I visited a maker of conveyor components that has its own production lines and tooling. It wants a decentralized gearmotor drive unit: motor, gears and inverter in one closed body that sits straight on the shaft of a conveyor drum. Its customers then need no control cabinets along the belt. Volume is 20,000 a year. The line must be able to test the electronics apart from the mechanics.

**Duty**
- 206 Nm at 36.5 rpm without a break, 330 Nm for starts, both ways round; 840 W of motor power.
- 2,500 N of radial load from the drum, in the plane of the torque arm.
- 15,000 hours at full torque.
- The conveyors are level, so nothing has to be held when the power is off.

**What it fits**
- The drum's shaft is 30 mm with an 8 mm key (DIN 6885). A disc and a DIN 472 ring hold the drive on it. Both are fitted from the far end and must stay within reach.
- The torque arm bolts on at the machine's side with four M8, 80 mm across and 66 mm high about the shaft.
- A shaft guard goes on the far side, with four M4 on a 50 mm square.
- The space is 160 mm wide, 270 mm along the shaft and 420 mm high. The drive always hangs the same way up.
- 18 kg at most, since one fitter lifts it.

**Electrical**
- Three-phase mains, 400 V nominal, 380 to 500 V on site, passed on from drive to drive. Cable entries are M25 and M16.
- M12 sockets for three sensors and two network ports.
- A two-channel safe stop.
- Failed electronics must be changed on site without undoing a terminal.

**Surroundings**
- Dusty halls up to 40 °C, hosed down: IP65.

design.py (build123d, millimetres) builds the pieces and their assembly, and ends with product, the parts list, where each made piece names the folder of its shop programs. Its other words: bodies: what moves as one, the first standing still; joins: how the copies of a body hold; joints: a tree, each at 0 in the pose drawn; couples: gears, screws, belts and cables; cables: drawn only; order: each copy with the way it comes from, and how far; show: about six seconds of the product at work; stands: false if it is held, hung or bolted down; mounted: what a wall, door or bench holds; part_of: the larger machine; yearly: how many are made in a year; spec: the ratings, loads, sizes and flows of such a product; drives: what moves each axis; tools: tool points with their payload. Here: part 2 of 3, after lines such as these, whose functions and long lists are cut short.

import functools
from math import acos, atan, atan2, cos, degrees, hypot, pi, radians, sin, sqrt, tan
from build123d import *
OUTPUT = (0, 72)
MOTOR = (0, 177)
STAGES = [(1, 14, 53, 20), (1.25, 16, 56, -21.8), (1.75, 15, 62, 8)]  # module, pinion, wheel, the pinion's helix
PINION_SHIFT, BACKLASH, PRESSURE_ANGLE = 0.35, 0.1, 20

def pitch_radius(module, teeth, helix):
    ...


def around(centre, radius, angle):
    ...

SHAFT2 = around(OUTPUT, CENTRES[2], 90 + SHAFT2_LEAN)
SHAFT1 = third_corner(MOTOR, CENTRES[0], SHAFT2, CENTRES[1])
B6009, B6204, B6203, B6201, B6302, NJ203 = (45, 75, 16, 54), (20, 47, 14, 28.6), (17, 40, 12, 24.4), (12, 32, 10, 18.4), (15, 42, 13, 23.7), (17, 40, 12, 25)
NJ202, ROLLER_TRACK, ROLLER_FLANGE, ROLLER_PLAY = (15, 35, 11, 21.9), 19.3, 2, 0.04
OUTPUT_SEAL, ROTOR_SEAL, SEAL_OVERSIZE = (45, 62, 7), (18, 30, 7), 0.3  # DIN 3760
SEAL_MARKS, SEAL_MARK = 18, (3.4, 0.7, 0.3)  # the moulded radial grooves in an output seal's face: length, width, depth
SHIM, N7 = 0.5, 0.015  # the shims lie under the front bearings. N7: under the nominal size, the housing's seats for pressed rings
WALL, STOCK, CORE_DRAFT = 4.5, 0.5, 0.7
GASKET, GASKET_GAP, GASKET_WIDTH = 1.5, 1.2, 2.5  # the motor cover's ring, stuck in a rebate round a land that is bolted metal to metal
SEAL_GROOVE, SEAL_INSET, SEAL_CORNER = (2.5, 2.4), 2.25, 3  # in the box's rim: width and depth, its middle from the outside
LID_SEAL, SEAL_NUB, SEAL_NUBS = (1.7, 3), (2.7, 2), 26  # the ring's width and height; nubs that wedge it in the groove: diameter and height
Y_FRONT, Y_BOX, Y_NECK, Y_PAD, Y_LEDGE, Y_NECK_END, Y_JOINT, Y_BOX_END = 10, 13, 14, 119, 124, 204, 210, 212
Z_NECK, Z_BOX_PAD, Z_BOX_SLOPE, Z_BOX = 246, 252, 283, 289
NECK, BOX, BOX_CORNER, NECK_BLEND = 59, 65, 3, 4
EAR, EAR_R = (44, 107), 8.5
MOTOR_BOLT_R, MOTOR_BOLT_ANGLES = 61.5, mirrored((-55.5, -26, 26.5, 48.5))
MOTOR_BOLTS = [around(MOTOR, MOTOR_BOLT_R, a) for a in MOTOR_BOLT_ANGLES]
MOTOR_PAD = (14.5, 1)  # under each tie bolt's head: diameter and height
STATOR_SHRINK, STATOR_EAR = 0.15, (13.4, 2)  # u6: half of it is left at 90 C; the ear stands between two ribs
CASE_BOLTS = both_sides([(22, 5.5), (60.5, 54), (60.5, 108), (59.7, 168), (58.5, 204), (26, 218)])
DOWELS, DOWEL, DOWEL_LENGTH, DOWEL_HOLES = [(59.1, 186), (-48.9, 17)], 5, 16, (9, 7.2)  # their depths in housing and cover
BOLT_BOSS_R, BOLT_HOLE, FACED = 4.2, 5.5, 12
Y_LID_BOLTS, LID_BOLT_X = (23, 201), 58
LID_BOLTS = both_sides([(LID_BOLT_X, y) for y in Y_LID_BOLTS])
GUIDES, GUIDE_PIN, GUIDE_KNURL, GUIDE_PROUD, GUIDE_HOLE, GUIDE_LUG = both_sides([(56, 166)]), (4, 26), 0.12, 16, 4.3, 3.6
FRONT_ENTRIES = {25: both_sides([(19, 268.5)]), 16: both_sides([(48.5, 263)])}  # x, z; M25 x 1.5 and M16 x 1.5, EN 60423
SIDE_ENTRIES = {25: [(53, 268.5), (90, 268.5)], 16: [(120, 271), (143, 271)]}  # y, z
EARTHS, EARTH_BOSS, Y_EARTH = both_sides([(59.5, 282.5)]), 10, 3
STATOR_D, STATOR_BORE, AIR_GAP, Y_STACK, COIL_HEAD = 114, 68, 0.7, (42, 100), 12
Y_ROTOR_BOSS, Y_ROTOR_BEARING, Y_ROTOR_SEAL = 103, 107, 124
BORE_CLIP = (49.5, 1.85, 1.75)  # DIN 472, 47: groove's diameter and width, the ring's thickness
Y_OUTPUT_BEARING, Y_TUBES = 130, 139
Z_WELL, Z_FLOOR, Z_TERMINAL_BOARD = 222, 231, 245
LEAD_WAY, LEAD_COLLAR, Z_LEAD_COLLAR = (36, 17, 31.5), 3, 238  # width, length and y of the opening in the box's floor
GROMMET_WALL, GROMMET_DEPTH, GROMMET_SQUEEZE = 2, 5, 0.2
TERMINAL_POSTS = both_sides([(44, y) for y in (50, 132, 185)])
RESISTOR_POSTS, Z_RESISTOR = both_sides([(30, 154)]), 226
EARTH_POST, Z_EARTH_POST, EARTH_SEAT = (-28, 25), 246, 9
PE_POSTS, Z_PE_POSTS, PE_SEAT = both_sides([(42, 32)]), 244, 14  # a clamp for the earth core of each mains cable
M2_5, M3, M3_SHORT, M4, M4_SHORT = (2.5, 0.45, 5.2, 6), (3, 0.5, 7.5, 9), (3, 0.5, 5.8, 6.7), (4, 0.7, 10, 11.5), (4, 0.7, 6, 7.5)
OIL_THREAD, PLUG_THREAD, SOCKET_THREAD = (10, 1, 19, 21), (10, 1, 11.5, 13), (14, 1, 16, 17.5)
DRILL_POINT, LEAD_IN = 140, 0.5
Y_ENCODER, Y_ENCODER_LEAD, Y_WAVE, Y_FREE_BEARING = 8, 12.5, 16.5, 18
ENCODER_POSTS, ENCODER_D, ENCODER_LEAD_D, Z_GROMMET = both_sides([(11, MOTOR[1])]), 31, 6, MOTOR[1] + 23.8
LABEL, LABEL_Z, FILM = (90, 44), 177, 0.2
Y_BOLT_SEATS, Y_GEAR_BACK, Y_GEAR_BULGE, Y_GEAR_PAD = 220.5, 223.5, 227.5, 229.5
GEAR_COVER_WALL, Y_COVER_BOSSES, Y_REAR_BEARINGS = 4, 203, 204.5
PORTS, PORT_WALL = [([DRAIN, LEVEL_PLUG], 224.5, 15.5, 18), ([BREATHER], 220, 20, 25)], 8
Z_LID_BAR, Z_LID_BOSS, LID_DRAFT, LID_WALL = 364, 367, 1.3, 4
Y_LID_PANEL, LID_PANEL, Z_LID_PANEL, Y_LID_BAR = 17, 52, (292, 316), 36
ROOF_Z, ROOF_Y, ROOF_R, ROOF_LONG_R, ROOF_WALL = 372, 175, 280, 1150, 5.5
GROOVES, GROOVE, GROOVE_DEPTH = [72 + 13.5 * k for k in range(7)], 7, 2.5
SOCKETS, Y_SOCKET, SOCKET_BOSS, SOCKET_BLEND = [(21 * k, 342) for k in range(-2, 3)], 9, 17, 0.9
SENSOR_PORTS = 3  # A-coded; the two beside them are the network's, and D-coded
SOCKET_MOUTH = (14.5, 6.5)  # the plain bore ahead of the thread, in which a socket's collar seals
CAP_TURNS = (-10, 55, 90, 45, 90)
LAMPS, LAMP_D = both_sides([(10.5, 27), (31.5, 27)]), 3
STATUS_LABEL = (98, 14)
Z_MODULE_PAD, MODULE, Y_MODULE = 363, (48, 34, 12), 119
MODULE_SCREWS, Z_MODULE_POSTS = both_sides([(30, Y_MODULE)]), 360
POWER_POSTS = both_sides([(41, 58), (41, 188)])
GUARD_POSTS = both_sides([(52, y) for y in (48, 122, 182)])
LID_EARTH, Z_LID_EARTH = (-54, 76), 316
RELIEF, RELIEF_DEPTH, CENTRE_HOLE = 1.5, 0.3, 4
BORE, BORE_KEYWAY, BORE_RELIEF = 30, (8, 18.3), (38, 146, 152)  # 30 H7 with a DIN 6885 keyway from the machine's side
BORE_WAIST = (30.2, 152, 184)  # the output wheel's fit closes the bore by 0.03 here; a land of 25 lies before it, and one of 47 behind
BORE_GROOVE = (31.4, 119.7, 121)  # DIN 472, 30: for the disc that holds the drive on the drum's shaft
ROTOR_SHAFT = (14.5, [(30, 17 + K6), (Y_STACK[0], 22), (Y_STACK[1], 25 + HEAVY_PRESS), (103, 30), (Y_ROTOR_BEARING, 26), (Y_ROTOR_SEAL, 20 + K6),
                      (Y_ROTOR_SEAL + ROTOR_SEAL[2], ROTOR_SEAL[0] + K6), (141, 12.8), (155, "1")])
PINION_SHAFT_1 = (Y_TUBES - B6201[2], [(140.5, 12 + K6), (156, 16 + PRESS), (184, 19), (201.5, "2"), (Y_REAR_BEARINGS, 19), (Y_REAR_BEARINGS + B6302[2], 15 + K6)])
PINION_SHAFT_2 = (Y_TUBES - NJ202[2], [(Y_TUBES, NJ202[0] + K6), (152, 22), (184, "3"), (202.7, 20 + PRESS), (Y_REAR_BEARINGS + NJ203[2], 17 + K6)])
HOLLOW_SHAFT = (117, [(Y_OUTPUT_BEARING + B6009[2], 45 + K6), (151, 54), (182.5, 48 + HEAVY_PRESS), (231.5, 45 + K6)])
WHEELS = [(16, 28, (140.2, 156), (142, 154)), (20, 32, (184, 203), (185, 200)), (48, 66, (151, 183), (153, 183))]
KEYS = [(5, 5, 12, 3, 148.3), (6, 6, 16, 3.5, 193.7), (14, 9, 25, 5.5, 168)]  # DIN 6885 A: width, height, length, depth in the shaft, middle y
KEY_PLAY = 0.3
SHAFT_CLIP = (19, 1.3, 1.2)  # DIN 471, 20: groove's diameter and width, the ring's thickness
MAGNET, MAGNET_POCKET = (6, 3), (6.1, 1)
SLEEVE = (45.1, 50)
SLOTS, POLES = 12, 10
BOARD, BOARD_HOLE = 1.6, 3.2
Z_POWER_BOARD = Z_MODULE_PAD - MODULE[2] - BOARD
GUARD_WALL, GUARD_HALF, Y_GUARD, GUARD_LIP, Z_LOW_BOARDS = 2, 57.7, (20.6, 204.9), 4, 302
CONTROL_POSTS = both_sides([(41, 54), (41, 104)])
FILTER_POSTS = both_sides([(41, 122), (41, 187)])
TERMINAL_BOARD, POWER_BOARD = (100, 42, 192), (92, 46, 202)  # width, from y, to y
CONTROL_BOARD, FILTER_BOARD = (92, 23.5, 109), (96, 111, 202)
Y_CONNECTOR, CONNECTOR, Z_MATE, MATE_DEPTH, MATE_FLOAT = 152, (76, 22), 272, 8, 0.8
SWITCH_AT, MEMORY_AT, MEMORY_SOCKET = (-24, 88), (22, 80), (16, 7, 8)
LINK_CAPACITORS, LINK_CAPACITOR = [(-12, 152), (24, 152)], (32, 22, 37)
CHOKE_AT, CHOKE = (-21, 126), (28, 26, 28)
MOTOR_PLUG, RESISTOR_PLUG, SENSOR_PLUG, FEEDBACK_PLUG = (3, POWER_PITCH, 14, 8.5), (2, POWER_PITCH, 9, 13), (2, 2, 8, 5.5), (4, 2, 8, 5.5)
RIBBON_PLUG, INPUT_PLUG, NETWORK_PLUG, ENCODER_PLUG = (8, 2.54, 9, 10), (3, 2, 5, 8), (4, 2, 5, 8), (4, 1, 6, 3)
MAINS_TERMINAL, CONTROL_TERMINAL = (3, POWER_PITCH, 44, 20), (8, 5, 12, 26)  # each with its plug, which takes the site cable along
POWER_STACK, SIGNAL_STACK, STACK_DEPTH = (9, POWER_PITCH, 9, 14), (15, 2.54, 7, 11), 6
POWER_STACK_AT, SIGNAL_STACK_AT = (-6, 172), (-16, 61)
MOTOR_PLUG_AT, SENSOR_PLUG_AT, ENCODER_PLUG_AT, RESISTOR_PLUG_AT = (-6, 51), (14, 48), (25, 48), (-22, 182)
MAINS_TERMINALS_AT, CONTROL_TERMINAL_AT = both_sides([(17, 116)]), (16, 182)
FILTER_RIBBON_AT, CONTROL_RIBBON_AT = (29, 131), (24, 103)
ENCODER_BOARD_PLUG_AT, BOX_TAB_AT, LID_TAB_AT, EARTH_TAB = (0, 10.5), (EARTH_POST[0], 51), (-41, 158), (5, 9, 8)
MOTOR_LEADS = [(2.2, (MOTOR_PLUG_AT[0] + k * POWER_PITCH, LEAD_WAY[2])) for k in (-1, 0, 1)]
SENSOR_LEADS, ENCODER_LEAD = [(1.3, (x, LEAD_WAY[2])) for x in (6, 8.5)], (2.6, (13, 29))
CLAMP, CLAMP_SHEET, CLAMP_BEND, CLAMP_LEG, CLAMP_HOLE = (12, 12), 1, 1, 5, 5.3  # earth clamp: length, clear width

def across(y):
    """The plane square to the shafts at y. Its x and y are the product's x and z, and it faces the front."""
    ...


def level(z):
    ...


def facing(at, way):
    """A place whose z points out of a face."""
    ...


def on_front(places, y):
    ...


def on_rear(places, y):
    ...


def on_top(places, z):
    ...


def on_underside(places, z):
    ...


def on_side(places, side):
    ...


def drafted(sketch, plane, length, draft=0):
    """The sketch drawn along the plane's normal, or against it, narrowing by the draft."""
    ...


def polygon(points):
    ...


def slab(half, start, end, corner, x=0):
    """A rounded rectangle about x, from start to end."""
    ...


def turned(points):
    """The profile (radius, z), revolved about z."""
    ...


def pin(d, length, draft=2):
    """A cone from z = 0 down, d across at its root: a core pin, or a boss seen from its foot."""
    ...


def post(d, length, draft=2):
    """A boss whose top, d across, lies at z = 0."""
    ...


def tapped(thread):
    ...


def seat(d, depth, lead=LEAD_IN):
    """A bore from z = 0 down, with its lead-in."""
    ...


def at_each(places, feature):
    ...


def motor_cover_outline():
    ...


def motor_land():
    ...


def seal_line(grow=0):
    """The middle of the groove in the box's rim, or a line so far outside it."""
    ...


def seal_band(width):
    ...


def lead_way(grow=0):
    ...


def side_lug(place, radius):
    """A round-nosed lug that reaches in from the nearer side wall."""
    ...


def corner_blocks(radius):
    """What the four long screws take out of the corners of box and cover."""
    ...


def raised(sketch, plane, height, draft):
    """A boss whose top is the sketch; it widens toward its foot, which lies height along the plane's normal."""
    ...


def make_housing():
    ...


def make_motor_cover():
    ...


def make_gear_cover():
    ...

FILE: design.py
# ================================================================ electronics cover
def roof(under, grooves=()):
    """All that lies below the crowned roof, or below a face so far under it."""
    arc = [(y, ROOF_Z - under - ROOF_LONG_R + sqrt(ROOF_LONG_R**2 - (y - ROOF_Y) ** 2)) for y in (0, ROOF_Y, Y_BOX_END + 5)]
    with BuildPart() as body:
        with BuildSketch(Plane.YZ):
            with BuildLine():
                ThreePointArc(*arc)
                Polyline(arc[2], (arc[2][0], Z_BOX - 20), (0, Z_BOX - 20), arc[0])
            make_face()
            for y in grooves:
                with Locations((y, ROOF_Z - GROOVE_DEPTH - (y - ROOF_Y) ** 2 / 2 / ROOF_LONG_R)):
                    Trapezoid(GROOVE + 1, GROOVE_DEPTH + 1, 60, rotation=180, align=(Align.CENTER, Align.MAX), mode=Mode.SUBTRACT)
        revolve(axis=Axis((0, 0, ROOF_Z - ROOF_R), (0, 1, 0)), revolution_arc=44)
    return body.part.rotate(Axis((0, 0, ROOF_Z - ROOF_R), (0, 1, 0)), -22)


@functools.cache
def lid_skin():
    rim = Z_BOX - STOCK
    walls = drafted(slab(BOX, Y_BOX, Y_BOX_END, BOX_CORNER), level(rim), ROOF_Z + 1 - rim, LID_DRAFT)
    with BuildPart() as skin:
        add(roof(0, GROOVES))
        for block in corner_blocks(5.5):
            add(raised(block, level(Z_LID_BOSS), -14, 8))
        add(raised(slab(LID_PANEL + 2, 0, Y_LID_BAR, 2), level(Z_LID_BAR), -12, 15))
        add(walls, mode=Mode.INTERSECT)
        # The front is set back between the corner posts.
        panel = [(Y_LID_PANEL, LID_PANEL, Z_LID_PANEL[1]), (Y_BOX, LID_PANEL + 2, Z_LID_PANEL[0])]
        loft([across(y) * polygon([(-half, z), (half, z), (half, Z_LID_BOSS + 9), (-half, Z_LID_BOSS + 9)]) for y, half, z in panel], ruled=True, mode=Mode.SUBTRACT)
        add(at_each(on_front(SOCKETS, Y_SOCKET), post(SOCKET_BOSS, Y_LID_PANEL - Y_SOCKET + 1, 4)))
        root = SOCKET_BOSS + 2 * (Y_LID_PANEL - SOCKET_BLEND - Y_SOCKET) * tan(radians(4))
        add(at_each(on_front(SOCKETS, Y_LID_PANEL - SOCKET_BLEND - 0.1), post(root - 0.2, SOCKET_BLEND + 0.1, 45)))
        add(at_each(on_front(SOCKETS, Y_SOCKET), pin(12.4, 11, 3)), mode=Mode.SUBTRACT)
    return skin.part


@functools.cache
def lid_room():
    """The core of the electronics cover, with the pad of the power module and the posts of board, guard, guide pins and earth stud."""
    rim = Z_BOX - STOCK
    with BuildPart() as room:
        add(roof(ROOF_WALL))
        add(raised(slab(LID_PANEL - 6, 0, Y_LID_BAR - 4, 2), level(Z_LID_BAR - LID_WALL), -12, 15))
        add(drafted(slab(BOX - LID_WALL, Y_LID_PANEL + LID_WALL - 0.5, Y_BOX_END - LID_WALL, 3), level(rim), ROOF_Z - rim, LID_DRAFT), mode=Mode.INTERSECT)
        add(raised(slab(MODULE[0] / 2 + 0.5, Y_MODULE - MODULE[1] / 2 - 1, Y_MODULE + MODULE[1] / 2 + 1, 1), level(Z_MODULE_PAD - STOCK), 5, 10), mode=Mode.SUBTRACT)
        add(at_each(on_underside(POWER_POSTS, Z_POWER_BOARD + BOARD) + on_underside(MODULE_SCREWS, Z_MODULE_POSTS - STOCK), post(6.5, 20, 2)), mode=Mode.SUBTRACT)
        for lug in [side_lug(place, 3) for place in GUARD_POSTS] + [side_lug(place, GUIDE_LUG) for place in GUIDES]:
            add(raised(lug, level(rim), ROOF_Z - rim, CORE_DRAFT), mode=Mode.SUBTRACT)
        add(raised(side_lug(LID_EARTH, 3.8), level(Z_LID_EARTH - STOCK), ROOF_Z - Z_LID_EARTH, CORE_DRAFT), mode=Mode.SUBTRACT)
        add(at_each(on_underside(GUIDES, rim), pin(GUIDE_HOLE - 0.5, GUIDE_PROUD - 5, 2)))
        add(at_each(on_underside(LID_BOLTS, rim), pin(7.6, Z_LID_BOSS - 5 - rim, CORE_DRAFT)))
    return room.part


@functools.cache
def lid_casting():
    with BuildPart() as casting:
        add(lid_skin())
        add(lid_room(), mode=Mode.SUBTRACT)
    return casting.part


def make_electronics_cover():
    with BuildPart() as cover:
        add(lid_casting())
        add(drafted(slab(BOX + 1, 0, Y_BOX_END + 2, 1), level(Z_BOX), -1), mode=Mode.SUBTRACT)
        add(drafted(slab(MODULE[0] / 2 + 1.5, Y_MODULE - MODULE[1] / 2 - 2, Y_MODULE + MODULE[1] / 2 + 2, 1), level(Z_MODULE_PAD), -1), mode=Mode.SUBTRACT)
        add(at_each(on_underside(GUIDES, Z_BOX), seat(GUIDE_HOLE, GUIDE_PROUD + 2)), mode=Mode.SUBTRACT)
        add(at_each(on_underside(MODULE_SCREWS, Z_MODULE_POSTS - 1) + on_underside([LID_EARTH], Z_LID_EARTH - 1), pin(EARTH_SEAT, 1, 0)), mode=Mode.SUBTRACT)
        add(at_each(on_underside([LID_EARTH], Z_LID_EARTH), tapped(M4)), mode=Mode.SUBTRACT)
        holes = at_each(on_top(LID_BOLTS, Z_LID_BOSS + 1), pin(BOLT_HOLE, 7, 0)) + at_each(on_top(LAMPS, Z_LID_BAR + 1), pin(LAMP_D, 8, 0))
        holes += at_each(on_underside(MODULE_SCREWS, Z_MODULE_POSTS) + on_underside(POWER_POSTS, Z_POWER_BOARD + BOARD), tapped(M3_SHORT))
        holes += at_each(on_underside(GUARD_POSTS, Z_BOX), tapped(M3)) + at_each(on_front(SOCKETS, Y_SOCKET), tapped(SOCKET_THREAD))
        add(holes, mode=Mode.SUBTRACT)
        add(at_each(on_front(SOCKETS, Y_SOCKET), pin(*SOCKET_MOUTH, 0)), mode=Mode.SUBTRACT)
    return cover.part


# ================================================================ gaskets, labels, clamp and guard
def make_motor_gasket():
    with BuildPart() as ring:
        with BuildSketch():
            add(motor_cover_outline())
            add(motor_land(), mode=Mode.SUBTRACT)
        extrude(amount=GASKET)
    return ring.part


def make_cover_gasket():
    """Squeezed by a fifth, it fills 83% of its groove."""
    line = seal_line().wire()
    with BuildPart() as ring:
        extrude(seal_band(LID_SEAL[0]), amount=LID_SEAL[1], dir=(0, 0, 1))
        fillet(ring.edges().filter_by(Plane.XY), 0.5)
        with Locations([line.position_at((k + 0.5) / SEAL_NUBS) + Vector(0, 0, 0.5) for k in range(SEAL_NUBS)]):
            Cylinder(SEAL_NUB[0] / 2, SEAL_NUB[1], align=(Align.CENTER, Align.CENTER, Align.MIN))
    return ring.part


def make_lead_grommet():
    """Shuts the motor off from the connection box. The leads are threaded through before their contacts go into the plugs."""
    with BuildPart() as grommet:
        add(drafted(lead_way(GROMMET_WALL), level(0), GROMMET_WALL, 3))
        add(drafted(lead_way(GROMMET_SQUEEZE), level(0), -GROMMET_DEPTH, 2))
        chamfer(grommet.faces().sort_by(Axis.Z)[0].edges(), LEAD_IN)
        add(drafted(lead_way(-GROMMET_WALL), level(-GROMMET_DEPTH), GROMMET_DEPTH, 2), mode=Mode.SUBTRACT)
        for d, place in (*MOTOR_LEADS, *SENSOR_LEADS, ENCODER_LEAD):
            with Locations(place):
                Hole(d / 2)
    return grommet.part


def make_rating_label():
    with BuildPart() as label:
        with BuildSketch():
            RectangleRounded(*LABEL, 1.5)
        extrude(amount=FILM)
    return label.part


def make_status_label():
    with BuildPart() as label:
        with BuildSketch():
            RectangleRounded(*STATUS_LABEL, 1.5)
            with Locations([(x, 0) for x, _ in LAMPS]):
                Circle(LAMP_D / 2, mode=Mode.SUBTRACT)
        extrude(amount=FILM)
    return label.part


def make_earth_clamp():
    """A saddle whose legs straddle its boss, so that it cannot turn."""
    length, clear = CLAMP
    with BuildPart() as clamp:
        with BuildSketch(Plane.YZ):
            with Locations((0, CLAMP_SHEET - CLAMP_LEG)):
                RectangleRounded(clear + 2 * CLAMP_SHEET, 2 * CLAMP_LEG, CLAMP_BEND + CLAMP_SHEET)
                RectangleRounded(clear, 2 * (CLAMP_LEG - CLAMP_SHEET), CLAMP_BEND, mode=Mode.SUBTRACT)
        extrude(amount=length / 2, both=True)
        split(bisect_by=level(CLAMP_SHEET - CLAMP_LEG))
        Hole(CLAMP_HOLE / 2)
    return clamp.part


def guard_outline(inset=0):
    """Notched at the corners for the long bolts, and at the sides for the guide pins."""
    notch = BOLT_BOSS_R + 3.3 + inset
    x, half, front, rear = LID_BOLT_X - notch, GUARD_HALF - inset, Y_LID_BOLTS[0] + notch, Y_LID_BOLTS[1] - notch
    near, far = GUIDES[0][1] - notch, GUIDES[0][1] + notch
    side = [(x, Y_GUARD[0] + inset), (x, front), (half, front), (half, near), (x, near), (x, far), (half, far), (half, rear), (x, rear), (x, Y_GUARD[1] - inset)]
    with BuildSketch() as sketch:
        with BuildLine():
            Polyline(*side, *[(-x, y) for x, y in side[::-1]], close=True)
        make_face()
        fillet(sketch.vertices(), 3)
    return sketch.sketch


def guard_windows():
    return [slab(CONNECTOR[0] / 2 + 0.5, Y_CONNECTOR - CONNECTOR[1] / 2 - 0.5, Y_CONNECTOR + CONNECTOR[1] / 2 + 0.5, 1),
            slab(8, SWITCH_AT[1] - 6, SWITCH_AT[1] + 6, 2, SWITCH_AT[0]), slab(10, MEMORY_AT[1] - 5.5, MEMORY_AT[1] + 5.5, 2, MEMORY_AT[0])]


def make_guard():
    """Shuts the electronics cover from below and carries two boards; its lip stiffens it."""
    under = Z_BOX - GUARD_WALL
    with BuildPart() as guard:
        add(drafted(guard_outline(), level(Z_BOX), -GUARD_WALL))
        for root, tip, mode in ((0, 0.8, Mode.ADD), (2.3, 2.1, Mode.SUBTRACT)):
            loft([level(under) * guard_outline(root), level(under - GUARD_LIP) * guard_outline(tip)], ruled=True, mode=mode)
        add(at_each(on_top(CONTROL_POSTS + FILTER_POSTS, Z_LOW_BOARDS), post(6, Z_LOW_BOARDS - Z_BOX + 0.5, 1)))
        fillet(guard.faces().filter_by_position(Axis.Z, under - 0.1, under + 0.1).filter_by(Plane.XY).edges(), 0.6)
        fillet(guard.edges().filter_by(GeomType.CIRCLE).filter_by(lambda e: e.is_closed and abs(e.center().Z - Z_BOX) < 0.01), 0.6)
        add(at_each(on_top(CONTROL_POSTS + FILTER_POSTS, Z_LOW_BOARDS), pin(2.45, 11, 0.6)), mode=Mode.SUBTRACT)
        add([drafted(window, level(Z_BOX), -GUARD_WALL) for window in guard_windows()], mode=Mode.SUBTRACT)
        add(at_each(on_top(GUARD_POSTS, Z_BOX), pin(3.4, GUARD_WALL, 0)), mode=Mode.SUBTRACT)
    return guard.part


# ================================================================ shafts and wheels
def gear(stage, wheel):
    """Module, teeth, helix and shift of a stage's pinion or wheel."""
    module, pinion_teeth, wheel_teeth, helix = STAGES[stage]
    return (module, wheel_teeth, -helix, -PINION_SHIFT) if wheel else (module, pinion_teeth, helix, PINION_SHIFT)


def tip_diameter(module, teeth, helix, shift):
    return 2 * (pitch_radius(module, teeth, helix) + module * (1 + shift))


def twist(module, teeth, helix, shift):
    """Degrees that a tooth turns on each millimetre along the axis."""
    return degrees(tan(radians(helix)) / pitch_radius(module, teeth, helix))

def toothed(module, teeth, helix, shift, start, end):
    """Helical involute teeth from z = start to end; at the start one of them points along x."""
    radius = pitch_radius(module, teeth, helix)
    pressure = atan(tan(radians(PRESSURE_ANGLE)) / cos(radians(helix)))
    tip, root, base = tip_diameter(module, teeth, helix, shift) / 2, radius - module * (1.25 - shift), radius * cos(pressure)
    involute = lambda angle: tan(angle) - angle
    thick = (pi / 2 + 2 * shift * tan(radians(PRESSURE_ANGLE))) / teeth - BACKLASH / 4 / radius + involute(pressure)
    half = lambda r: degrees(thick - involute(acos(min(base / r, 1))))
    radii, pitch = [root + (tip - root) * k / 5 for k in range(6)], 360 / teeth
    point = lambda r, angle: around((0, 0), r, angle)
    edges = []
    for middle in (k * pitch for k in range(teeth)):
        edges += [Edge.make_spline([point(r, middle - half(r)) for r in radii]),
                  Edge.make_three_point_arc(point(tip, middle - half(tip)), point(tip, middle), point(tip, middle + half(tip))),
                  Edge.make_spline([point(r, middle + half(r)) for r in radii[::-1]]),
                  Edge.make_three_point_arc(point(root, middle + half(root)), point(root, middle + pitch / 2), point(root, middle + pitch - half(root)))]
    return Solid.extrude_linear_with_rotation(Pos(0, 0, start) * Face(Wire(edges)), (0, 0, start), (0, 0, end - start), (end - start) * twist(module, teeth, helix, shift))


def shaft_steps(shaft):
    """From z, to z, diameter, and what the step is: a ground "seat", a "pinion" or "plain"."""
    origin, rows = shaft
    steps, start = [], origin
    for end, d in rows:
        kind = "pinion" if isinstance(d, str) else "seat" if 0 < d % 1 < 0.1 else "plain"
        steps.append((start - origin, end - origin, tip_diameter(*gear(int(d) - 1, False)) if kind == "pinion" else d, kind))
        start = end
    return steps


def pinion_of(shaft):
    """Stage, from z, to z."""
    return next((int(row[1]) - 1, step[0], step[1]) for row, step in zip(shaft[1], shaft_steps(shaft)) if step[3] == "pinion")


def shaft_reliefs(shaft):
    """From z, to z and diameter of the groove at each shoulder that a ground seat runs up to."""
    steps, found = shaft_steps(shaft), []
    for k, (start, end, d, kind) in enumerate(steps):
        if kind == "seat" and k and steps[k - 1][2] > d:
            found.append((start, start + RELIEF, round(d) - 2 * RELIEF_DEPTH))
        if kind == "seat" and k + 1 < len(steps) and steps[k + 1][2] > d:
            found.append((end - RELIEF, end, round(d) - 2 * RELIEF_DEPTH))
    return found


def shaft_profile(shaft):
    """Radius and z along the shaft, with a lead-in at the free end of each seat."""
    steps, points = shaft_steps(shaft), []
    for k, (start, end, d, kind) in enumerate(steps):
        before, after = steps[k - 1][2] if k else 0, steps[k + 1][2] if k + 1 < len(steps) else 0
        r = d / 2
        points += [(r - LEAD_IN, start), (r, start + LEAD_IN)] if kind == "seat" and before < d else [(r, start)]
        points += [(r, end - LEAD_IN), (r - LEAD_IN, end)] if kind == "seat" and after < d else [(r, end)]
    return points


def ring(inner, outer, start, end):
    return turned([(inner / 2, start), (outer / 2, start), (outer / 2, end), (inner / 2, end)])


def key_shape(key):
    """A key, or its pocket, on the shaft's x side."""
    width, height, length = key[:3]
    with BuildPart() as body:
        with BuildSketch(Plane.YZ):
            SlotOverall(length, width, rotation=90)
        extrude(amount=height)
    return body.part


def key_place(stage, shaft):
    return Pos(WHEELS[stage][0] / 2 - KEYS[stage][3], 0, KEYS[stage][4] - shaft[0])


def stepped_shaft(shaft):
    profile = shaft_profile(shaft)
    with BuildPart() as body:
        add(turned([(0, 0), *profile, (0, profile[-1][1])]))
        for start, end, d in shaft_reliefs(shaft):
            add(ring(d, d + 2, start, end), mode=Mode.SUBTRACT)
    return body.part


def geared_shaft(shaft, centre_holes):
    stage, start, end = pinion_of(shaft)
    with BuildPart() as body:
        add(stepped_shaft(shaft))
        add(ring(0, 2 * tip_diameter(*gear(stage, False)), start, end), mode=Mode.SUBTRACT)
        add(toothed(*gear(stage, False), start, end))
        for z, way in centre_holes:
            add(turned([(0, z), (CENTRE_HOLE / 2, z), (0, z + way * CENTRE_HOLE / 2 * sqrt(3))]), mode=Mode.SUBTRACT)
    return body.part


def shaft_length(shaft):
    return shaft[1][-1][0] - shaft[0]


CLIP_AT = Y_ROTOR_BEARING + B6204[2] - ROTOR_SHAFT[0]


def make_rotor_shaft():
    """It has a centre hole at each end, by which it is ground, and led into the stator against the magnets' pull."""
    with BuildPart() as shaft:
        add(geared_shaft(ROTOR_SHAFT, [(MAGNET_POCKET[1], 1), (shaft_length(ROTOR_SHAFT), -1)]))
        add(ring(SHAFT_CLIP[0], B6204[3], CLIP_AT, CLIP_AT + SHAFT_CLIP[1]), mode=Mode.SUBTRACT)
        add(ring(0, MAGNET_POCKET[0], 0, MAGNET_POCKET[1]), mode=Mode.SUBTRACT)
    return shaft.part


def pinion_shaft(rows, stage):
    with BuildPart() as shaft:
        add(geared_shaft(rows, [(0, 1), (shaft_length(rows), -1)]))
        add(key_place(stage, rows) * key_shape(KEYS[stage]), mode=Mode.SUBTRACT)
    return shaft.part


def make_pinion_shaft_1():
    return pinion_shaft(PINION_SHAFT_1, 0)


def make_pinion_shaft_2():
    return pinion_shaft(PINION_SHAFT_2, 1)


def bore_profile(d, length, lead=LEAD_IN):
    return [(d / 2 + lead, 0), (d / 2, lead), (d / 2, length - lead), (d / 2 + lead, length)]


def make_hollow_shaft():
    length, origin = shaft_length(HOLLOW_SHAFT), HOLLOW_SHAFT[0]
    with BuildPart() as shaft:
        add(stepped_shaft(HOLLOW_SHAFT))
        add(turned([(0, 0), *bore_profile(BORE, length, 0.8), (0, length)]), mode=Mode.SUBTRACT)
        for d, start, end in (BORE_GROOVE, BORE_RELIEF, BORE_WAIST):
            add(ring(0, d, start - origin, end - origin), mode=Mode.SUBTRACT)
        with Locations((0, 0, BORE_RELIEF[2] - origin - 1)):
            Box(BORE_KEYWAY[1], BORE_KEYWAY[0], length, align=(Align.MIN, Align.CENTER, Align.MIN), mode=Mode.SUBTRACT)
        add(Rot(0, 0, 180) * key_place(2, HOLLOW_SHAFT) * key_shape(KEYS[2]), mode=Mode.SUBTRACT)
    return shaft.part


def keyway_top(stage):
    return WHEELS[stage][0] / 2 - KEYS[stage][3] + KEYS[stage][1] + KEY_PLAY


def wheel(stage):
    bore, hub, (origin, hub_end), (start, end) = WHEELS[stage]
    length = hub_end - origin
    with BuildPart() as body:
        add(toothed(*gear(stage, True), start - origin, end - origin))
        add(ring(0, hub, 0, length))
        add(turned([(0, 0), *bore_profile(bore, length), (0, length)]), mode=Mode.SUBTRACT)
        Box(keyway_top(stage), KEYS[stage][0], 3 * length, align=(Align.MIN, Align.CENTER, Align.CENTER), mode=Mode.SUBTRACT)
    return body.part


def make_wheel_1():
    return wheel(0)


def make_wheel_2():
    return wheel(1)


def make_output_wheel():
    return wheel(2)


SLEEVE_LENGTH = Y_COVER_BOSSES - WHEELS[2][2][1]


def make_spacer_sleeve():
    with BuildPart() as sleeve:
        add(turned([(SLEEVE[1] / 2, 0), *bore_profile(SLEEVE[0], SLEEVE_LENGTH, 0.3), (SLEEVE[1] / 2, SLEEVE_LENGTH)]))
    return sleeve.part


# ================================================================ boards
def board(size, holes, wide_holes=()):
    width, start, end = size
    with BuildPart() as plate:
        with BuildSketch():
            add(slab(width / 2, start, end, 3))
            with Locations(holes):
                Circle(BOARD_HOLE / 2, mode=Mode.SUBTRACT)
            for place in wide_holes:
                with Locations(place):
                    Circle(3.25, mode=Mode.SUBTRACT)
        extrude(amount=BOARD)
    return plate.part


def make_terminal_board():
    return board(TERMINAL_BOARD, TERMINAL_POSTS)


def make_filter_board():
    return board(FILTER_BOARD, FILTER_POSTS)


def make_control_board():
    return board(CONTROL_BOARD, CONTROL_POSTS)


def make_power_board():
    return board(POWER_BOARD, POWER_POSTS, MODULE_SCREWS)


def make_encoder_board():
    with BuildPart() as plate:
        with BuildSketch():
            Circle(ENCODER_D / 2)
            with Locations([(x, 0) for x, _ in ENCODER_POSTS]):
                Circle(2.7 / 2, mode=Mode.SUBTRACT)
        extrude(amount=BOARD)
    return plate.part


# ================================================================ bought parts
def raceway(radius, width):
    return [(radius, width * 0.3), (radius - 0.6, width * 0.38), (radius - 0.6, width * 0.62), (radius, width * 0.7)]


def inner_ring(bearing):
    bore, _, width, shoulder = bearing
    return turned([*bore_profile(bore, width, 0.3), (shoulder / 2, width), *raceway(shoulder / 2, width)[::-1], (shoulder / 2, 0)])


def outer_ring(bearing):
    """With cage and balls or rollers, which lie a little below the rings' faces."""
    bore, outside, width, shoulder = bearing
    r, race, inner = outside / 2, (outside - shoulder + bore) / 2, shoulder / 2 + 0.05
    return turned([(inner, 0.3), (race, 0.3), (race, 0), (r - 0.3, 0), (r, 0.3), (r, width - 0.3), (r - 0.3, width), (race, width), (race, width - 0.3), (inner, width - 0.3),
                   *raceway(inner - 0.02, width)[::-1]])


def make_roller_inner_ring():
    """Its nose leads into the rollers; its flange lies against the shaft's shoulder."""
    bore, _, width, flange = NJ202
    track, face = ROLLER_TRACK / 2, width - ROLLER_FLANGE
    return turned([*bore_profile(bore, width, 0.3), (flange / 2, width), (flange / 2, face), (track, face), (track, 1.5), (track - LEAD_IN, 0)])


def make_roller_outer_ring():
    """Its two ribs keep the cage and the rollers."""
    bore, outside, width, flange = NJ202
    r, rib, cage, rollers = outside / 2, (outside - flange + bore) / 2, flange / 2 + 0.5, (ROLLER_TRACK + ROLLER_PLAY) / 2
    half = [(rollers, ROLLER_FLANGE + 0.3), (rollers + 0.3, ROLLER_FLANGE), (cage, ROLLER_FLANGE), (cage, 0.8), (rib, 0.8), (rib, 0), (r - 0.3, 0), (r, 0.3)]
    return turned(half + [(radius, width - z) for radius, z in half[::-1]])


def shaft_seal(size):
    """Its closed face lies at z = 0, its lip points to the oil."""
    shaft, outside, width = size[0] / 2, (size[1] + SEAL_OVERSIZE) / 2, size[2]
    return turned([(shaft + 0.3, 0.6), (shaft + 2, 0.6), (shaft + 2.5, 0), (outside, 0), (outside, width - 0.6), (outside - 0.5, width), (outside - 1.4, width), (outside - 1.4, 2),
                   (shaft + 1.8, 2), (shaft + 2, width - 1.5), (shaft + 0.6, width - 1.5), (shaft - 0.2, width - 2.5), (shaft + 0.5, 2.5)])


def make_output_seal():
    length, width, depth = SEAL_MARK
    with BuildPart() as seal:
        add(shaft_seal(OUTPUT_SEAL))
        with PolarLocations(OUTPUT_SEAL[1] / 2 - 1.2 - length / 2, SEAL_MARKS):
            Box(length, width, 2 * depth, mode=Mode.SUBTRACT)
    return seal.part


def circlip(groove, band, thickness, outward):
    """outward: 1 on a shaft, -1 in a bore."""
    r = groove / 2
    with BuildPart() as clip:
        with BuildSketch():
            Circle(max(r, r + outward * band))
            lugs = [around((0, 0), r + outward * band * 0.8, 90 + a) for a in (-15, 15)]
            Circle(min(r, r + outward * band), mode=Mode.SUBTRACT)
            with Locations(lugs):
                Circle(band * 0.65)
                Circle(band * 0.25, mode=Mode.SUBTRACT)
            Rectangle(r / 7, groove, align=(Align.CENTER, Align.MIN), mode=Mode.SUBTRACT)
        extrude(amount=thickness)
    return clip.part


def make_wave_washer():
    """Three waves, 3 mm high when free; drawn 0.1 into each of its seats. It has a gap, and springs out against its bore."""
    strip, steps = 0.6, 36
    rise = Y_FREE_BEARING - Y_WAVE + 0.2 - strip
    with BuildSketch(Plane.XZ) as section:
        with Locations((B6203[1] / 2 + 0.1 - 1.5, 0)):
            Rectangle(3, strip, align=(Align.CENTER, Align.MIN))
    at = lambda k: Pos(0, 0, rise * (1 - cos(6 * pi * k / steps)) / 2 - 0.1) * Rot(0, 0, 360 * k / steps) * section.sketch
    with BuildPart() as washer:
        for first, last in ((0, steps // 2), (steps // 2, steps - 1)):
            loft([at(k) for k in range(first, last + 1)], ruled=True)
    return washer.part


STACK, TOOTH, YOKE = Y_STACK[1] - Y_STACK[0], 8, 8


def make_stator():
    with BuildPart() as core:
        with BuildSketch():
            Circle((STATOR_D + STATOR_SHRINK) / 2)
            Rectangle(STATOR_D / 2 + STATOR_EAR[1], STATOR_EAR[0], -(MOTOR_BOLT_ANGLES[1] + MOTOR_BOLT_ANGLES[3]) / 2, (Align.MIN, Align.CENTER))
            Circle(STATOR_D / 2 - YOKE, mode=Mode.SUBTRACT)
            with PolarLocations(STATOR_BORE / 2 - 2, SLOTS):
                Rectangle(18, TOOTH, align=(Align.MIN, Align.CENTER))
                Rectangle(4.5, 15.5, align=(Align.MIN, Align.CENTER))
            Circle(STATOR_BORE / 2, mode=Mode.SUBTRACT)
        extrude(amount=STACK)
    return core.part


def make_winding():
    """Twelve tooth coils and their connecting ring."""
    with BuildPart() as coil:
        with BuildSketch(Plane.YZ.offset(STATOR_BORE / 2 + 3)):
            with Locations((0, STACK / 2)):
                RectangleRounded(TOOTH + 10, STACK + 2 * COIL_HEAD - 4, 8)
                Rectangle(TOOTH, STACK, mode=Mode.SUBTRACT)
        extrude(amount=9.8)
    with BuildPart() as winding:
        add(ring(80, STATOR_D - 2 * YOKE, -COIL_HEAD, 3 - COIL_HEAD))
        with PolarLocations(0, SLOTS):
            add(coil.part)
    return winding.part


def make_rotor():
    outside = STATOR_BORE / 2 - AIR_GAP
    with BuildPart() as rotor:
        with BuildSketch():
            Circle(outside)
            with PolarLocations(outside - 3, POLES):
                Rectangle(5, 3, align=(Align.MIN, Align.CENTER), mode=Mode.SUBTRACT)
            with PolarLocations(20, POLES // 2):
                Circle(3.5, mode=Mode.SUBTRACT)
            Circle(12.5, mode=Mode.SUBTRACT)
        extrude(amount=STACK)
    return rotor.part


def shank(d, length):
    return turned([(0, 0), (d / 2, 0), (d / 2, d / 10 - length), (d * 0.4, -length), (0, -length)])


def hexagon(flats, start, height):
    """A hexagon head with its corners turned off."""
    corner = flats / sqrt(3)
    with BuildPart() as head:
        with BuildSketch(level(start)):
            RegularPolygon(corner, 6)
        extrude(amount=height)
        add(turned([(0, start), (corner + 0.1, start), (corner + 0.1, start + height - flats / 14), (flats / 2 - 0.2, start + height), (0, start + height)]), mode=Mode.INTERSECT)
    return head.part


def washer_bolt(d, length, flats, head, washer):
    with BuildPart() as bolt:
        add(shank(d, length))
        add(turned([(0, 0), (washer / 2, 0), (washer / 2, 1), (washer / 2 - 1, 1.5), (0, 1.5)]))
        add(hexagon(flats, 1.5, head))
    return bolt.part


def cap_screw(d, length, head, height, flats):
    with BuildPart() as screw:
        add(shank(d, length))
        add(turned([(0, 0), (head / 2, 0), (head / 2, height - d / 10), (head / 2 - d / 10, height), (0, height)]))
        with BuildSketch(level(height)):
            RegularPolygon(flats / sqrt(3), 6)
        extrude(amount=-d / 2, mode=Mode.SUBTRACT)
    return screw.part


def domed(d, rim, height):
    with BuildPart() as head:
        with BuildSketch(Plane.XZ):
            with BuildLine():
                Polyline((0, height), (0, 0), (d / 2, 0), (d / 2, rim))
                TangentArc((0, height), (d / 2, rim), tangent=(1, 0))
            make_face()
        revolve(axis=Axis.Z)
    return head.part


def cross(length, width, top, depth):
    with BuildPart() as recess:
        with BuildSketch(level(top)):
            Rectangle(length, width)
            Rectangle(width, length)
        extrude(amount=-depth)
    return recess.part


def pan_screw(d, length, head, height):
    with BuildPart() as screw:
        add(shank(d, length))
        add(domed(head, height * 0.5, height))
        add(cross(head * 0.52, d * 0.22, height, height * 0.6), mode=Mode.SUBTRACT)
    return screw.part


def earth_screw(d, length, head, height):
    """Its spring washer is captive, and drawn pressed flat."""
    with BuildPart() as screw:
        add(Pos(0, 0, d / 8) * pan_screw(d, length, head, height))
        add(ring(0, head + 0.4, 0, d / 8))
    return screw.part


def make_guide_pin():
    r, length = GUIDE_PIN[0] / 2, GUIDE_PIN[1]
    knurl = [(r, 2), (r + GUIDE_KNURL / 2, 2.5), (r + GUIDE_KNURL / 2, length - GUIDE_PROUD - 1), (r, length - GUIDE_PROUD - 0.5)]
    return turned([(0, 0), (r - LEAD_IN, 0), (r, LEAD_IN), *knurl, (r, length - 4), (0.6, length), (0, length)])


def make_light_guide():
    """Its head lies on the label; three barbs bite into the roof."""
    r, barbs = LAMP_D / 2, [z - FILM for z in (-1, -2.2, -3.4)]
    side = [point for z in barbs for point in ((r - 0.1, z + 0.6), (r + 0.08, z + 0.6), (r - 0.1, z - 0.3))]
    return turned([(0, 0.6), (r + 0.2, 0.5), (r + 0.5, 0), (r - 0.1, 0), *side, (r - 0.1, Z_LAMPS - Z_LID_BAR - FILM), (0, Z_LAMPS - Z_LID_BAR - FILM)])


def entry_plug(d, head, height):
    with BuildPart() as plug:
        add(domed(head, 2.2, height))
        add(shank(d, 9))
        add(ring(0, d - 5, -9, -0.5), mode=Mode.SUBTRACT)
        add(cross(head * 0.36, 1.3, height, 2), mode=Mode.SUBTRACT)
    return plug.part


def make_oil_plug():
    with BuildPart() as plug:
        add(shank(10, 8))
        add(turned([(0, 0), (7, 0), (7, 3.4), (6.4, 4), (0, 4)]))
        with BuildSketch(level(4)):
            RegularPolygon(5 / sqrt(3), 6)
        extrude(amount=-5, mode=Mode.SUBTRACT)
    return plug.part


def make_breather():
    with BuildPart() as valve:
        add(shank(10, 8))
        add(hexagon(13, 0, 5))
        add(Pos(0, 0, 5) * domed(10, 2, 4))
        add(ring(0, 4, -8, 4), mode=Mode.SUBTRACT)
    return valve.part


def m12_socket(keys):
    """M12 x 1 socket, IEC 61076-2-101, screwed in from the front; keys: the angles of the grooves that code it."""
    with BuildPart() as socket:
        add(turned([(6, 1), (7.7, 1), (7.7, 0), (7.2, 0), (7.2, -5.5), (7, -6), (7, -12), (4.5, -12), (4.5, -20), (0, -20), (0, -8), (6, -8)]))
        add(ring(0, 8, -8, -5.5))
        with PolarLocations(2.5, 4, 45):
            add(ring(0, 1, -9, -5.5), mode=Mode.SUBTRACT)
        with Locations([around((0, 0), 4, angle) for angle in keys]):
            add(ring(0, 1.6, -8, -5.5), mode=Mode.SUBTRACT)
    return socket.part


def make_socket_cap():
    with BuildPart() as cap:
        add(shank(12, 6))
        add(hexagon(13.5, 0, 5.5))
        with Locations((0, 0, 5.5)):
            Box(10, 1.4, 4, mode=Mode.SUBTRACT)
    return cap.part


def block(length, width, height, start=0):
    return Solid.make_box(length, width, height, Plane((-length / 2, -width / 2, start)))


def plug_pair(size):
    """A keyed header with its plug latched in."""
    poles, pitch, depth, height = size
    with BuildPart() as pair:
        add(block(poles * pitch + 2, depth, height * 0.6))
        add(block(poles * pitch, depth * 0.75, height))
        with Locations((0, depth * 0.4, 0)):
            add(block(pitch, depth * 0.2, height * 0.9))
    return pair.part


def side_plug_pair(size):
    """The same with its plug lying flat; the wires leave toward -y."""
    poles, pitch, depth, height = size
    with BuildPart() as pair:
        add(Pos(0, depth * 0.2, 0) * block(poles * pitch + 2, depth * 0.6, height))
        add(block(poles * pitch, depth, height * 0.8, height * 0.1))
    return pair.part


def stack_socket(size):
    """Its contacts float, and its mouth leads the header in."""
    poles, pitch, depth, height = size
    mouth = lambda grow: slab(poles * pitch / 2 - 1 + grow, 2 - depth / 2 - grow, depth / 2 - 2 + grow, 0.2 + grow)
    with BuildPart() as socket:
        add(block(poles * pitch + 2, depth, height))
        add(drafted(mouth(MATE_FLOAT), level(height), -STACK_DEPTH - 1), mode=Mode.SUBTRACT)
        add(drafted(mouth(MATE_FLOAT + 0.8), level(height), -1.2, 40), mode=Mode.SUBTRACT)
    return socket.part


def stack_header(size):
    poles, pitch, depth, height = size
    shoulder = Z_POWER_BOARD - height - Z_LOW_BOARDS - BOARD - 1
    with BuildPart() as header:
        add(block(poles * pitch + 2, depth, shoulder))
        add(block(poles * pitch - 2, depth - 4, STACK_DEPTH + 1, shoulder))
        chamfer(header.faces().sort_by(Axis.Z)[-1].edges(), 0.8)
    return header.part


def make_choke():
    """A wound ring core on its base."""
    length, width, height = CHOKE
    with BuildPart() as choke:
        add(block(length, width, 3))
        add(ring(8, width, 3, height))
        fillet(choke.faces().sort_by(Axis.Z)[-1].edges(), 3)
    return choke.part


def terminal_block(size):
    """A plug with spring terminals on its header: a wire hole and a release slot for each pole."""
    poles, pitch, depth, height = size
    with BuildPart() as terminals:
        add(block(poles * pitch + 3, depth, 9))
        add(block(poles * pitch + 1, depth, height))
        with GridLocations(pitch, 0, poles, 1):
            add(Pos(0, -depth / 5, 0) * ring(0, pitch * 0.55, height - 11, height), mode=Mode.SUBTRACT)
            add(Pos(0, depth / 4, 0) * block(pitch * 0.5, 2.5, 4, height - 4), mode=Mode.SUBTRACT)
    return terminals.part


def connector_nose(play):
    """The keyed outline by which the two halves of the cover connector mate."""
    x, y = CONNECTOR[0] / 2 - 3 + play, CONNECTOR[1] / 2 - 3 + play
    return polygon([(-x, -y), (x, -y), (x, y - 4), (x - 4, y), (-x, y)])


def make_cover_socket():
    height = Z_MATE - Z_TERMINAL_BOARD - BOARD - 0.5
    with BuildPart() as socket:
        add(block(*CONNECTOR, height))
        add(drafted(connector_nose(MATE_FLOAT), level(height), -MATE_DEPTH, 3), mode=Mode.SUBTRACT)
        add(drafted(connector_nose(2.2), level(height), -2, 40), mode=Mode.SUBTRACT)
    return socket.part


def make_cover_plug():
    with BuildPart() as plug:
        add(block(*CONNECTOR, Z_LOW_BOARDS - Z_MATE, Z_MATE - Z_LOW_BOARDS))
        add(drafted(connector_nose(0), level(Z_MATE - Z_LOW_BOARDS), -MATE_DEPTH, 3))
        chamfer(plug.faces().sort_by(Axis.Z)[0].edges(), 1)
    return plug.part


def lugged(size, holes, lug_z, lug):
    """A block with a lug for a screw at each end."""
    with BuildPart() as body:
        add(block(*size))
        add(block(2 * holes[1][0] + 9, 10, lug, lug_z))
        with Locations([(x, 0) for x, _ in holes]):
            Hole(1.7)
    return body.part


def make_memory_socket():
    with BuildPart() as socket:
        add(block(*MEMORY_SOCKET))
        add(block(13, 4, 6, 2), mode=Mode.SUBTRACT)
    return socket.part


def make_memory_module():
    with BuildPart() as module:
        add(block(13, 4.1, 6, 2))
        add(block(18, 9, 12, 8))
    return module.part


def make_grommet():
    r = ENCODER_LEAD_D / 2
    return turned([(1.8, 1), (r + 1, 1), (r + 1, 0), (r + 0.15, 0), (r + 0.15, -5.8), (r - 0.4, -6.6), (1.8, -6.6)])


def make_earth_lug():
    with BuildPart() as lug:
        add(ring(4.3, 8, 0, 0.8))
        add(Pos(0, 7, 0) * block(4, 8, 0.8))
        add(Pos(0, 9, 0) * block(4, 4, 3.5))
    return lug.part


# ================================================================ places
def along(centre, y, spin=0):
    """On a shaft's axis at y, with z toward the rear."""
    return Location((centre[0], y, centre[1]), (-90, 0, spin))


def meshed(stage, pinion_at, shaft, wheel_at, wheel_spin):
    """The spin at which a pinion's tooth stands in a gap of its wheel."""
    pinion, big = gear(stage, False), gear(stage, True)
    line = degrees(atan2(pinion_at[1] - wheel_at[1], wheel_at[0] - pinion_at[0]))
    lead = (WHEELS[stage][3][0] - shaft[0] - pinion_of(shaft)[1]) * twist(*pinion)
    return (line - lead + (180 - big[1] * (wheel_spin - line - 180)) / pinion[1]) % (360 / pinion[1])


OUTPUT_SPIN = 90
SHAFT2_SPIN = meshed(2, SHAFT2, PINION_SHAFT_2, OUTPUT, OUTPUT_SPIN)
SHAFT1_SPIN = meshed(1, SHAFT1, PINION_SHAFT_1, SHAFT2, SHAFT2_SPIN)
ROTOR_SPIN = meshed(0, MOTOR, ROTOR_SHAFT, SHAFT1, SHAFT1_SPIN)
Z_TERMINALS, Z_LOW_PARTS = Z_TERMINAL_BOARD + BOARD, Z_LOW_BOARDS + BOARD
Y_WINDING = Y_STACK[0] - COIL_HEAD
SENSOR_AT = (7.2, Y_WINDING, MOTOR[1] + 43.5)
ENCODER_PLACE = Location((MOTOR[0], Y_ENCODER, MOTOR[1]), (-90, 0, 180))
Z_LAMPS = Z_LOW_PARTS + 1.5

if __name__ == "__main__":
    rings = {size: (inner_ring(size), outer_ring(size)) for size in (B6009, B6204, B6203, B6201, B6302, NJ203)}
    output_bearings = [along(OUTPUT, Y_OUTPUT_BEARING), along(OUTPUT, Y_COVER_BOSSES)]
    tie_bolt, case_bolt, lid_bolt = washer_bolt(6, 120, 10, 4, 13), cap_screw(5, 20, 8.5, 3.5, 3), washer_bolt(5, 90, 8, 4, 10)
    board_screw, short_screw, tapping_screw = pan_screw(3, 8, 5.6, 2.4), pan_screw(3, 6, 5.6, 2.4), pan_screw(2.9, 9.5, 5.6, 2.4)
    encoder_screw, clamp_screw, stud_screw, lug = pan_screw(2.5, 6, 5, 2.1), earth_screw(5, 10, 9.5, 3.7), earth_screw(4, 10, 8, 3.1), make_earth_lug()
    large_plug, small_plug, oil_plug = entry_plug(25, 30.5, 4.6), entry_plug(16, 21.5, 4), make_oil_plug()
    entries = {d: on_front(FRONT_ENTRIES[d], Y_BOX) + on_side(SIDE_ENTRIES[d], -1) + on_side(SIDE_ENTRIES[d], 1) for d in (25, 16)}
    output_seal, sensor_socket, network_socket, cap, clamp = make_output_seal(), m12_socket([90]), m12_socket([90, 180]), make_socket_cap(), make_earth_clamp()
    dowel, light_guide = turned([(0, 0), (DOWEL / 2 - 0.5, 0), (DOWEL / 2, 0.5), (DOWEL / 2, DOWEL_LENGTH - 0.5), (DOWEL / 2 - 0.5, DOWEL_LENGTH), (0, DOWEL_LENGTH)]), make_light_guide()
    ribbon_plug, input_plug, network_plug, guide_pin, earth_tab = plug_pair(RIBBON_PLUG), plug_pair(INPUT_PLUG), plug_pair(NETWORK_PLUG), make_guide_pin(), block(*EARTH_TAB)
    mains_terminal, capacitor = side_plug_pair(MAINS_TERMINAL), block(*LINK_CAPACITOR)
    assembly = Compound(children=[
        Location() * make_housing(),  # Housing-1
        Location() * make_motor_cover(),  # Motor cover-1
        Location() * make_gear_cover(),  # Gear cover-1
        Location() * make_electronics_cover(),  # Electronics cover-1
        across(Y_FRONT + GASKET - GASKET_GAP).location * make_motor_gasket(),  # Motor gasket-1
        Location((0, 0, Z_BOX - (SEAL_GROOVE[1] + LID_SEAL[1]) / 2)) * make_cover_gasket(),  # Cover gasket-1
        Location((0, 0, Z_LEAD_COLLAR)) * make_lead_grommet(),  # Lead grommet-1
        *[place * tie_bolt for place in on_front(MOTOR_BOLTS, -MOTOR_PAD[1])],  # Tie bolt
        *[place * case_bolt for place in on_rear(CASE_BOLTS, Y_BOLT_SEATS)],  # Case screw
        *[place * lid_bolt for place in on_top(LID_BOLTS, Z_LID_BOSS)],  # Long bolt
        *[along(place, Y_JOINT - DOWEL_HOLES[0]) * dowel for place in DOWELS],  # Dowel
        *[place * guide_pin for place in on_top(GUIDES, Z_BOX + GUIDE_PROUD - GUIDE_PIN[1])],  # Guide pin
        along(MOTOR, Y_STACK[0]) * make_stator(),  # Stator-1
        along(MOTOR, Y_STACK[0]) * make_winding(),  # Stator winding-1
        facing(SENSOR_AT, (0, -1, 0)) * block(3, 5, 2),  # Winding sensor-1
        along(MOTOR, Y_STACK[0], ROTOR_SPIN) * make_rotor(),  # Rotor-1
        along(MOTOR, ROTOR_SHAFT[0], ROTOR_SPIN) * make_rotor_shaft(),  # Rotor shaft-1
        along(MOTOR, ROTOR_SHAFT[0] + MAGNET_POCKET[1] - MAGNET[1]) * ring(0, MAGNET[0], 0, MAGNET[1]),  # Encoder magnet-1
        along(SHAFT1, PINION_SHAFT_1[0], SHAFT1_SPIN) * make_pinion_shaft_1(),  # Pinion shaft 1-1
        along(SHAFT1, WHEELS[0][2][0], SHAFT1_SPIN) * make_wheel_1(),  # Wheel 1-1
        along(SHAFT1, PINION_SHAFT_1[0], SHAFT1_SPIN) * key_place(0, PINION_SHAFT_1) * key_shape(KEYS[0]),  # Key 5-1
        along(SHAFT2, PINION_SHAFT_2[0], SHAFT2_SPIN) * make_pinion_shaft_2(),  # Pinion shaft 2-1
        along(SHAFT2, WHEELS[1][2][0], SHAFT2_SPIN) * make_wheel_2(),  # Wheel 2-1
        along(SHAFT2, PINION_SHAFT_2[0], SHAFT2_SPIN) * key_place(1, PINION_SHAFT_2) * key_shape(KEYS[1]),  # Key 6-1
        along(OUTPUT, HOLLOW_SHAFT[0], OUTPUT_SPIN - 180) * make_hollow_shaft(),  # Hollow shaft-1
        along(OUTPUT, WHEELS[2][2][0], OUTPUT_SPIN) * make_output_wheel(),  # Output wheel-1
        along(OUTPUT, HOLLOW_SHAFT[0], OUTPUT_SPIN) * key_place(2, HOLLOW_SHAFT) * key_shape(KEYS[2]),  # Key 14-1
        along(OUTPUT, WHEELS[2][2][1]) * make_spacer_sleeve(),  # Spacer sleeve-1
        *[place * rings[B6009][0] for place in output_bearings],  # 6009 inner ring
        *[place * rings[B6009][1] for place in output_bearings],  # 6009 outer ring
        along(MOTOR, Y_ROTOR_BEARING) * rings[B6204][0],  # 6204 inner ring-1
        along(MOTOR, Y_ROTOR_BEARING) * rings[B6204][1],  # 6204 outer ring-1
        along(MOTOR, Y_FREE_BEARING) * rings[B6203][0],  # 6203 inner ring-1
        along(MOTOR, Y_FREE_BEARING) * rings[B6203][1],  # 6203 outer ring-1
        along(SHAFT2, PINION_SHAFT_2[0]) * make_roller_inner_ring(),  # NJ202 inner ring-1
        along(SHAFT2, PINION_SHAFT_2[0]) * make_roller_outer_ring(),  # NJ202 outer ring-1
        along(SHAFT2, Y_REAR_BEARINGS) * rings[NJ203][0],  # NJ203 inner ring-1
        along(SHAFT2, Y_REAR_BEARINGS) * rings[NJ203][1],  # NJ203 outer ring-1
        along(SHAFT1, PINION_SHAFT_1[0]) * rings[B6201][0],  # 6201 inner ring-1
        along(SHAFT1, PINION_SHAFT_1[0]) * rings[B6201][1],  # 6201 outer ring-1
        along(SHAFT1, Y_REAR_BEARINGS) * rings[B6302][0],  # 6302 inner ring-1
        along(SHAFT1, Y_REAR_BEARINGS) * rings[B6302][1],  # 6302 outer ring-1
        along(MOTOR, Y_ROTOR_BEARING - BORE_CLIP[2]) * circlip(BORE_CLIP[0], 4.2, BORE_CLIP[2], -1),  # Bore circlip-1
        along(MOTOR, Y_ROTOR_BEARING + B6204[2]) * circlip(SHAFT_CLIP[0], 2.6, SHAFT_CLIP[2], 1),  # Shaft circlip-1
        along(MOTOR, Y_WAVE) * make_wave_washer(),  # Wave washer-1
        along(SHAFT1, Y_TUBES) * ring(12.1, 18, 0, WHEELS[0][2][0] - Y_TUBES),  # Support washer 12-1
        along(SHAFT2, WHEELS[1][2][1]) * ring(17.1, 24, 0, Y_REAR_BEARINGS - WHEELS[1][2][1]),  # Support washer 17-1
        along(SHAFT1, PINION_SHAFT_1[0] - SHIM) * ring(22, 31.8, 0, SHIM),  # Shim 32-1
        along(SHAFT2, PINION_SHAFT_2[0] - SHIM) * ring(25, 34.8, 0, SHIM),  # Shim 35-1
        along(OUTPUT, Y_OUTPUT_BEARING - SHIM) * ring(60, 74.8, 0, SHIM),  # Shim 75-1
        along(OUTPUT, Y_PAD) * output_seal,  # Output seal-1
        on_front([OUTPUT], Y_GEAR_PAD)[0] * output_seal,  # Output seal-2
        along(MOTOR, Y_ROTOR_SEAL) * shaft_seal(ROTOR_SEAL),  # Rotor seal-1
        *[place * oil_plug for place in on_front([EAR], Y_PAD) + on_rear(*PORTS[0][:2])],  # Oil plug

        on_rear(*PORTS[1][:2])[0] * make_breather(),  # Breather-1
        *[place * Rot(0, 0, 10 * k) * large_plug for k, place in enumerate(entries[25])],  # Entry plug M25
        *[place * Rot(0, 0, 15 * k) * small_plug for k, place in enumerate(entries[16])],  # Entry plug M16
        *[place * clamp for place in on_front(EARTHS, Y_EARTH) + on_top(PE_POSTS, Z_PE_POSTS)],  # Earth clamp
        *[place * clamp_screw for place in on_front(EARTHS, Y_EARTH - CLAMP_SHEET)],  # Earth screw
        on_front([(0, LABEL_Z)], 0)[0] * make_rating_label(),  # Rating label-1
        Location((0, LAMPS[0][1], Z_LID_BAR)) * make_status_label(),  # Status label-1
        *[place * sensor_socket for place in on_front(SOCKETS[:SENSOR_PORTS], Y_SOCKET)],  # M12 socket
        *[place * network_socket for place in on_front(SOCKETS[SENSOR_PORTS:], Y_SOCKET)],  # M12 network socket
        *[place * Rot(0, 0, turn) * cap for place, turn in zip(on_front(SOCKETS, Y_SOCKET - 1), CAP_TURNS)],  # Socket cap
        *[place * light_guide for place in on_top(LAMPS, Z_LID_BAR + FILM)],  # Light guide
        ENCODER_PLACE * make_encoder_board(),  # Encoder board-1
        ENCODER_PLACE * Pos(*ENCODER_BOARD_PLUG_AT, BOARD) * Rot(0, 0, 180) * side_plug_pair(ENCODER_PLUG),  # Encoder connector-1
        *[place * encoder_screw for place in on_rear(ENCODER_POSTS, Y_ENCODER + BOARD)],  # Encoder screw
        Location((MOTOR[0], Y_ENCODER_LEAD, Z_GROMMET)) * make_grommet(),  # Grommet-1
        Location((0, RESISTOR_POSTS[0][1], Z_WELL)) * lugged((48, 36, 12), RESISTOR_POSTS, Z_RESISTOR - Z_WELL, 1.5),  # Braking resistor-1
        Location((0, 0, Z_TERMINAL_BOARD)) * make_terminal_board(),  # Terminal board-1
        Location((0, Y_CONNECTOR, Z_TERMINALS)) * make_cover_socket(),  # Cover socket-1
        *[place * mains_terminal for place in on_top(MAINS_TERMINALS_AT, Z_TERMINALS)],  # Mains terminal
        Location((*CONTROL_TERMINAL_AT, Z_TERMINALS)) * terminal_block(CONTROL_TERMINAL),  # Control terminal-1
        Location((*MOTOR_PLUG_AT, Z_TERMINALS)) * side_plug_pair(MOTOR_PLUG),  # Motor connector-1
        Location((*SENSOR_PLUG_AT, Z_TERMINALS)) * side_plug_pair(SENSOR_PLUG),  # Sensor connector-1
        Location((*ENCODER_PLUG_AT, Z_TERMINALS)) * side_plug_pair(FEEDBACK_PLUG),  # Feedback connector-1
        Location((*RESISTOR_PLUG_AT, Z_TERMINALS)) * plug_pair(RESISTOR_PLUG),  # Resistor connector-1
        Location((*EARTH_POST, Z_EARTH_POST)) * lug,  # Earth lug-1
        Location((*LID_EARTH, Z_LID_EARTH), (0, 180, 0)) * lug,  # Earth lug-2
        *[place * stud_screw for place in on_top([EARTH_POST], Z_EARTH_POST + 0.8) + on_underside([LID_EARTH], Z_LID_EARTH - 0.8) + on_top(PE_POSTS, Z_PE_POSTS + CLAMP_SHEET)],  # Earth stud screw
        *[place * earth_tab for place in on_top([BOX_TAB_AT], Z_TERMINALS) + on_underside([LID_TAB_AT], Z_POWER_BOARD)],  # Earth tab
        Location((0, Y_MODULE, Z_POWER_BOARD + BOARD)) * lugged(MODULE, MODULE_SCREWS, Z_MODULE_POSTS - Z_POWER_BOARD - BOARD - 1.5, 1.5),  # Power module-1
        Location((0, 0, Z_POWER_BOARD)) * make_power_board(),  # Power board-1
        *[place * capacitor for place in on_underside(LINK_CAPACITORS, Z_POWER_BOARD)],  # Link capacitor
        Location() * make_guard(),  # Guard-1
        Location((0, 0, Z_LOW_BOARDS)) * make_filter_board(),  # Filter board-1
        Location((0, Y_CONNECTOR, Z_LOW_BOARDS)) * make_cover_plug(),  # Cover plug-1
        Location((0, 0, Z_LOW_BOARDS)) * make_control_board(),  # Control board-1
        on_underside([MEMORY_AT], Z_LOW_BOARDS)[0] * make_memory_socket(),  # Memory socket-1
        on_underside([MEMORY_AT], Z_LOW_BOARDS)[0] * make_memory_module(),  # Memory module-1
        Location((*CHOKE_AT, Z_LOW_PARTS)) * make_choke(),  # Mains choke-1
        Location((*POWER_STACK_AT, Z_LOW_PARTS)) * stack_socket(POWER_STACK),  # Power socket-1
        Location((*SIGNAL_STACK_AT, Z_LOW_PARTS)) * stack_socket(SIGNAL_STACK),  # Signal socket-1
        on_underside([POWER_STACK_AT], Z_POWER_BOARD)[0] * stack_header(POWER_STACK),  # Power header-1
        on_underside([SIGNAL_STACK_AT], Z_POWER_BOARD)[0] * stack_header(SIGNAL_STACK),  # Signal header-1
        *[place * ribbon_plug for place in on_top([FILTER_RIBBON_AT, CONTROL_RIBBON_AT], Z_LOW_PARTS)],  # Ribbon connector
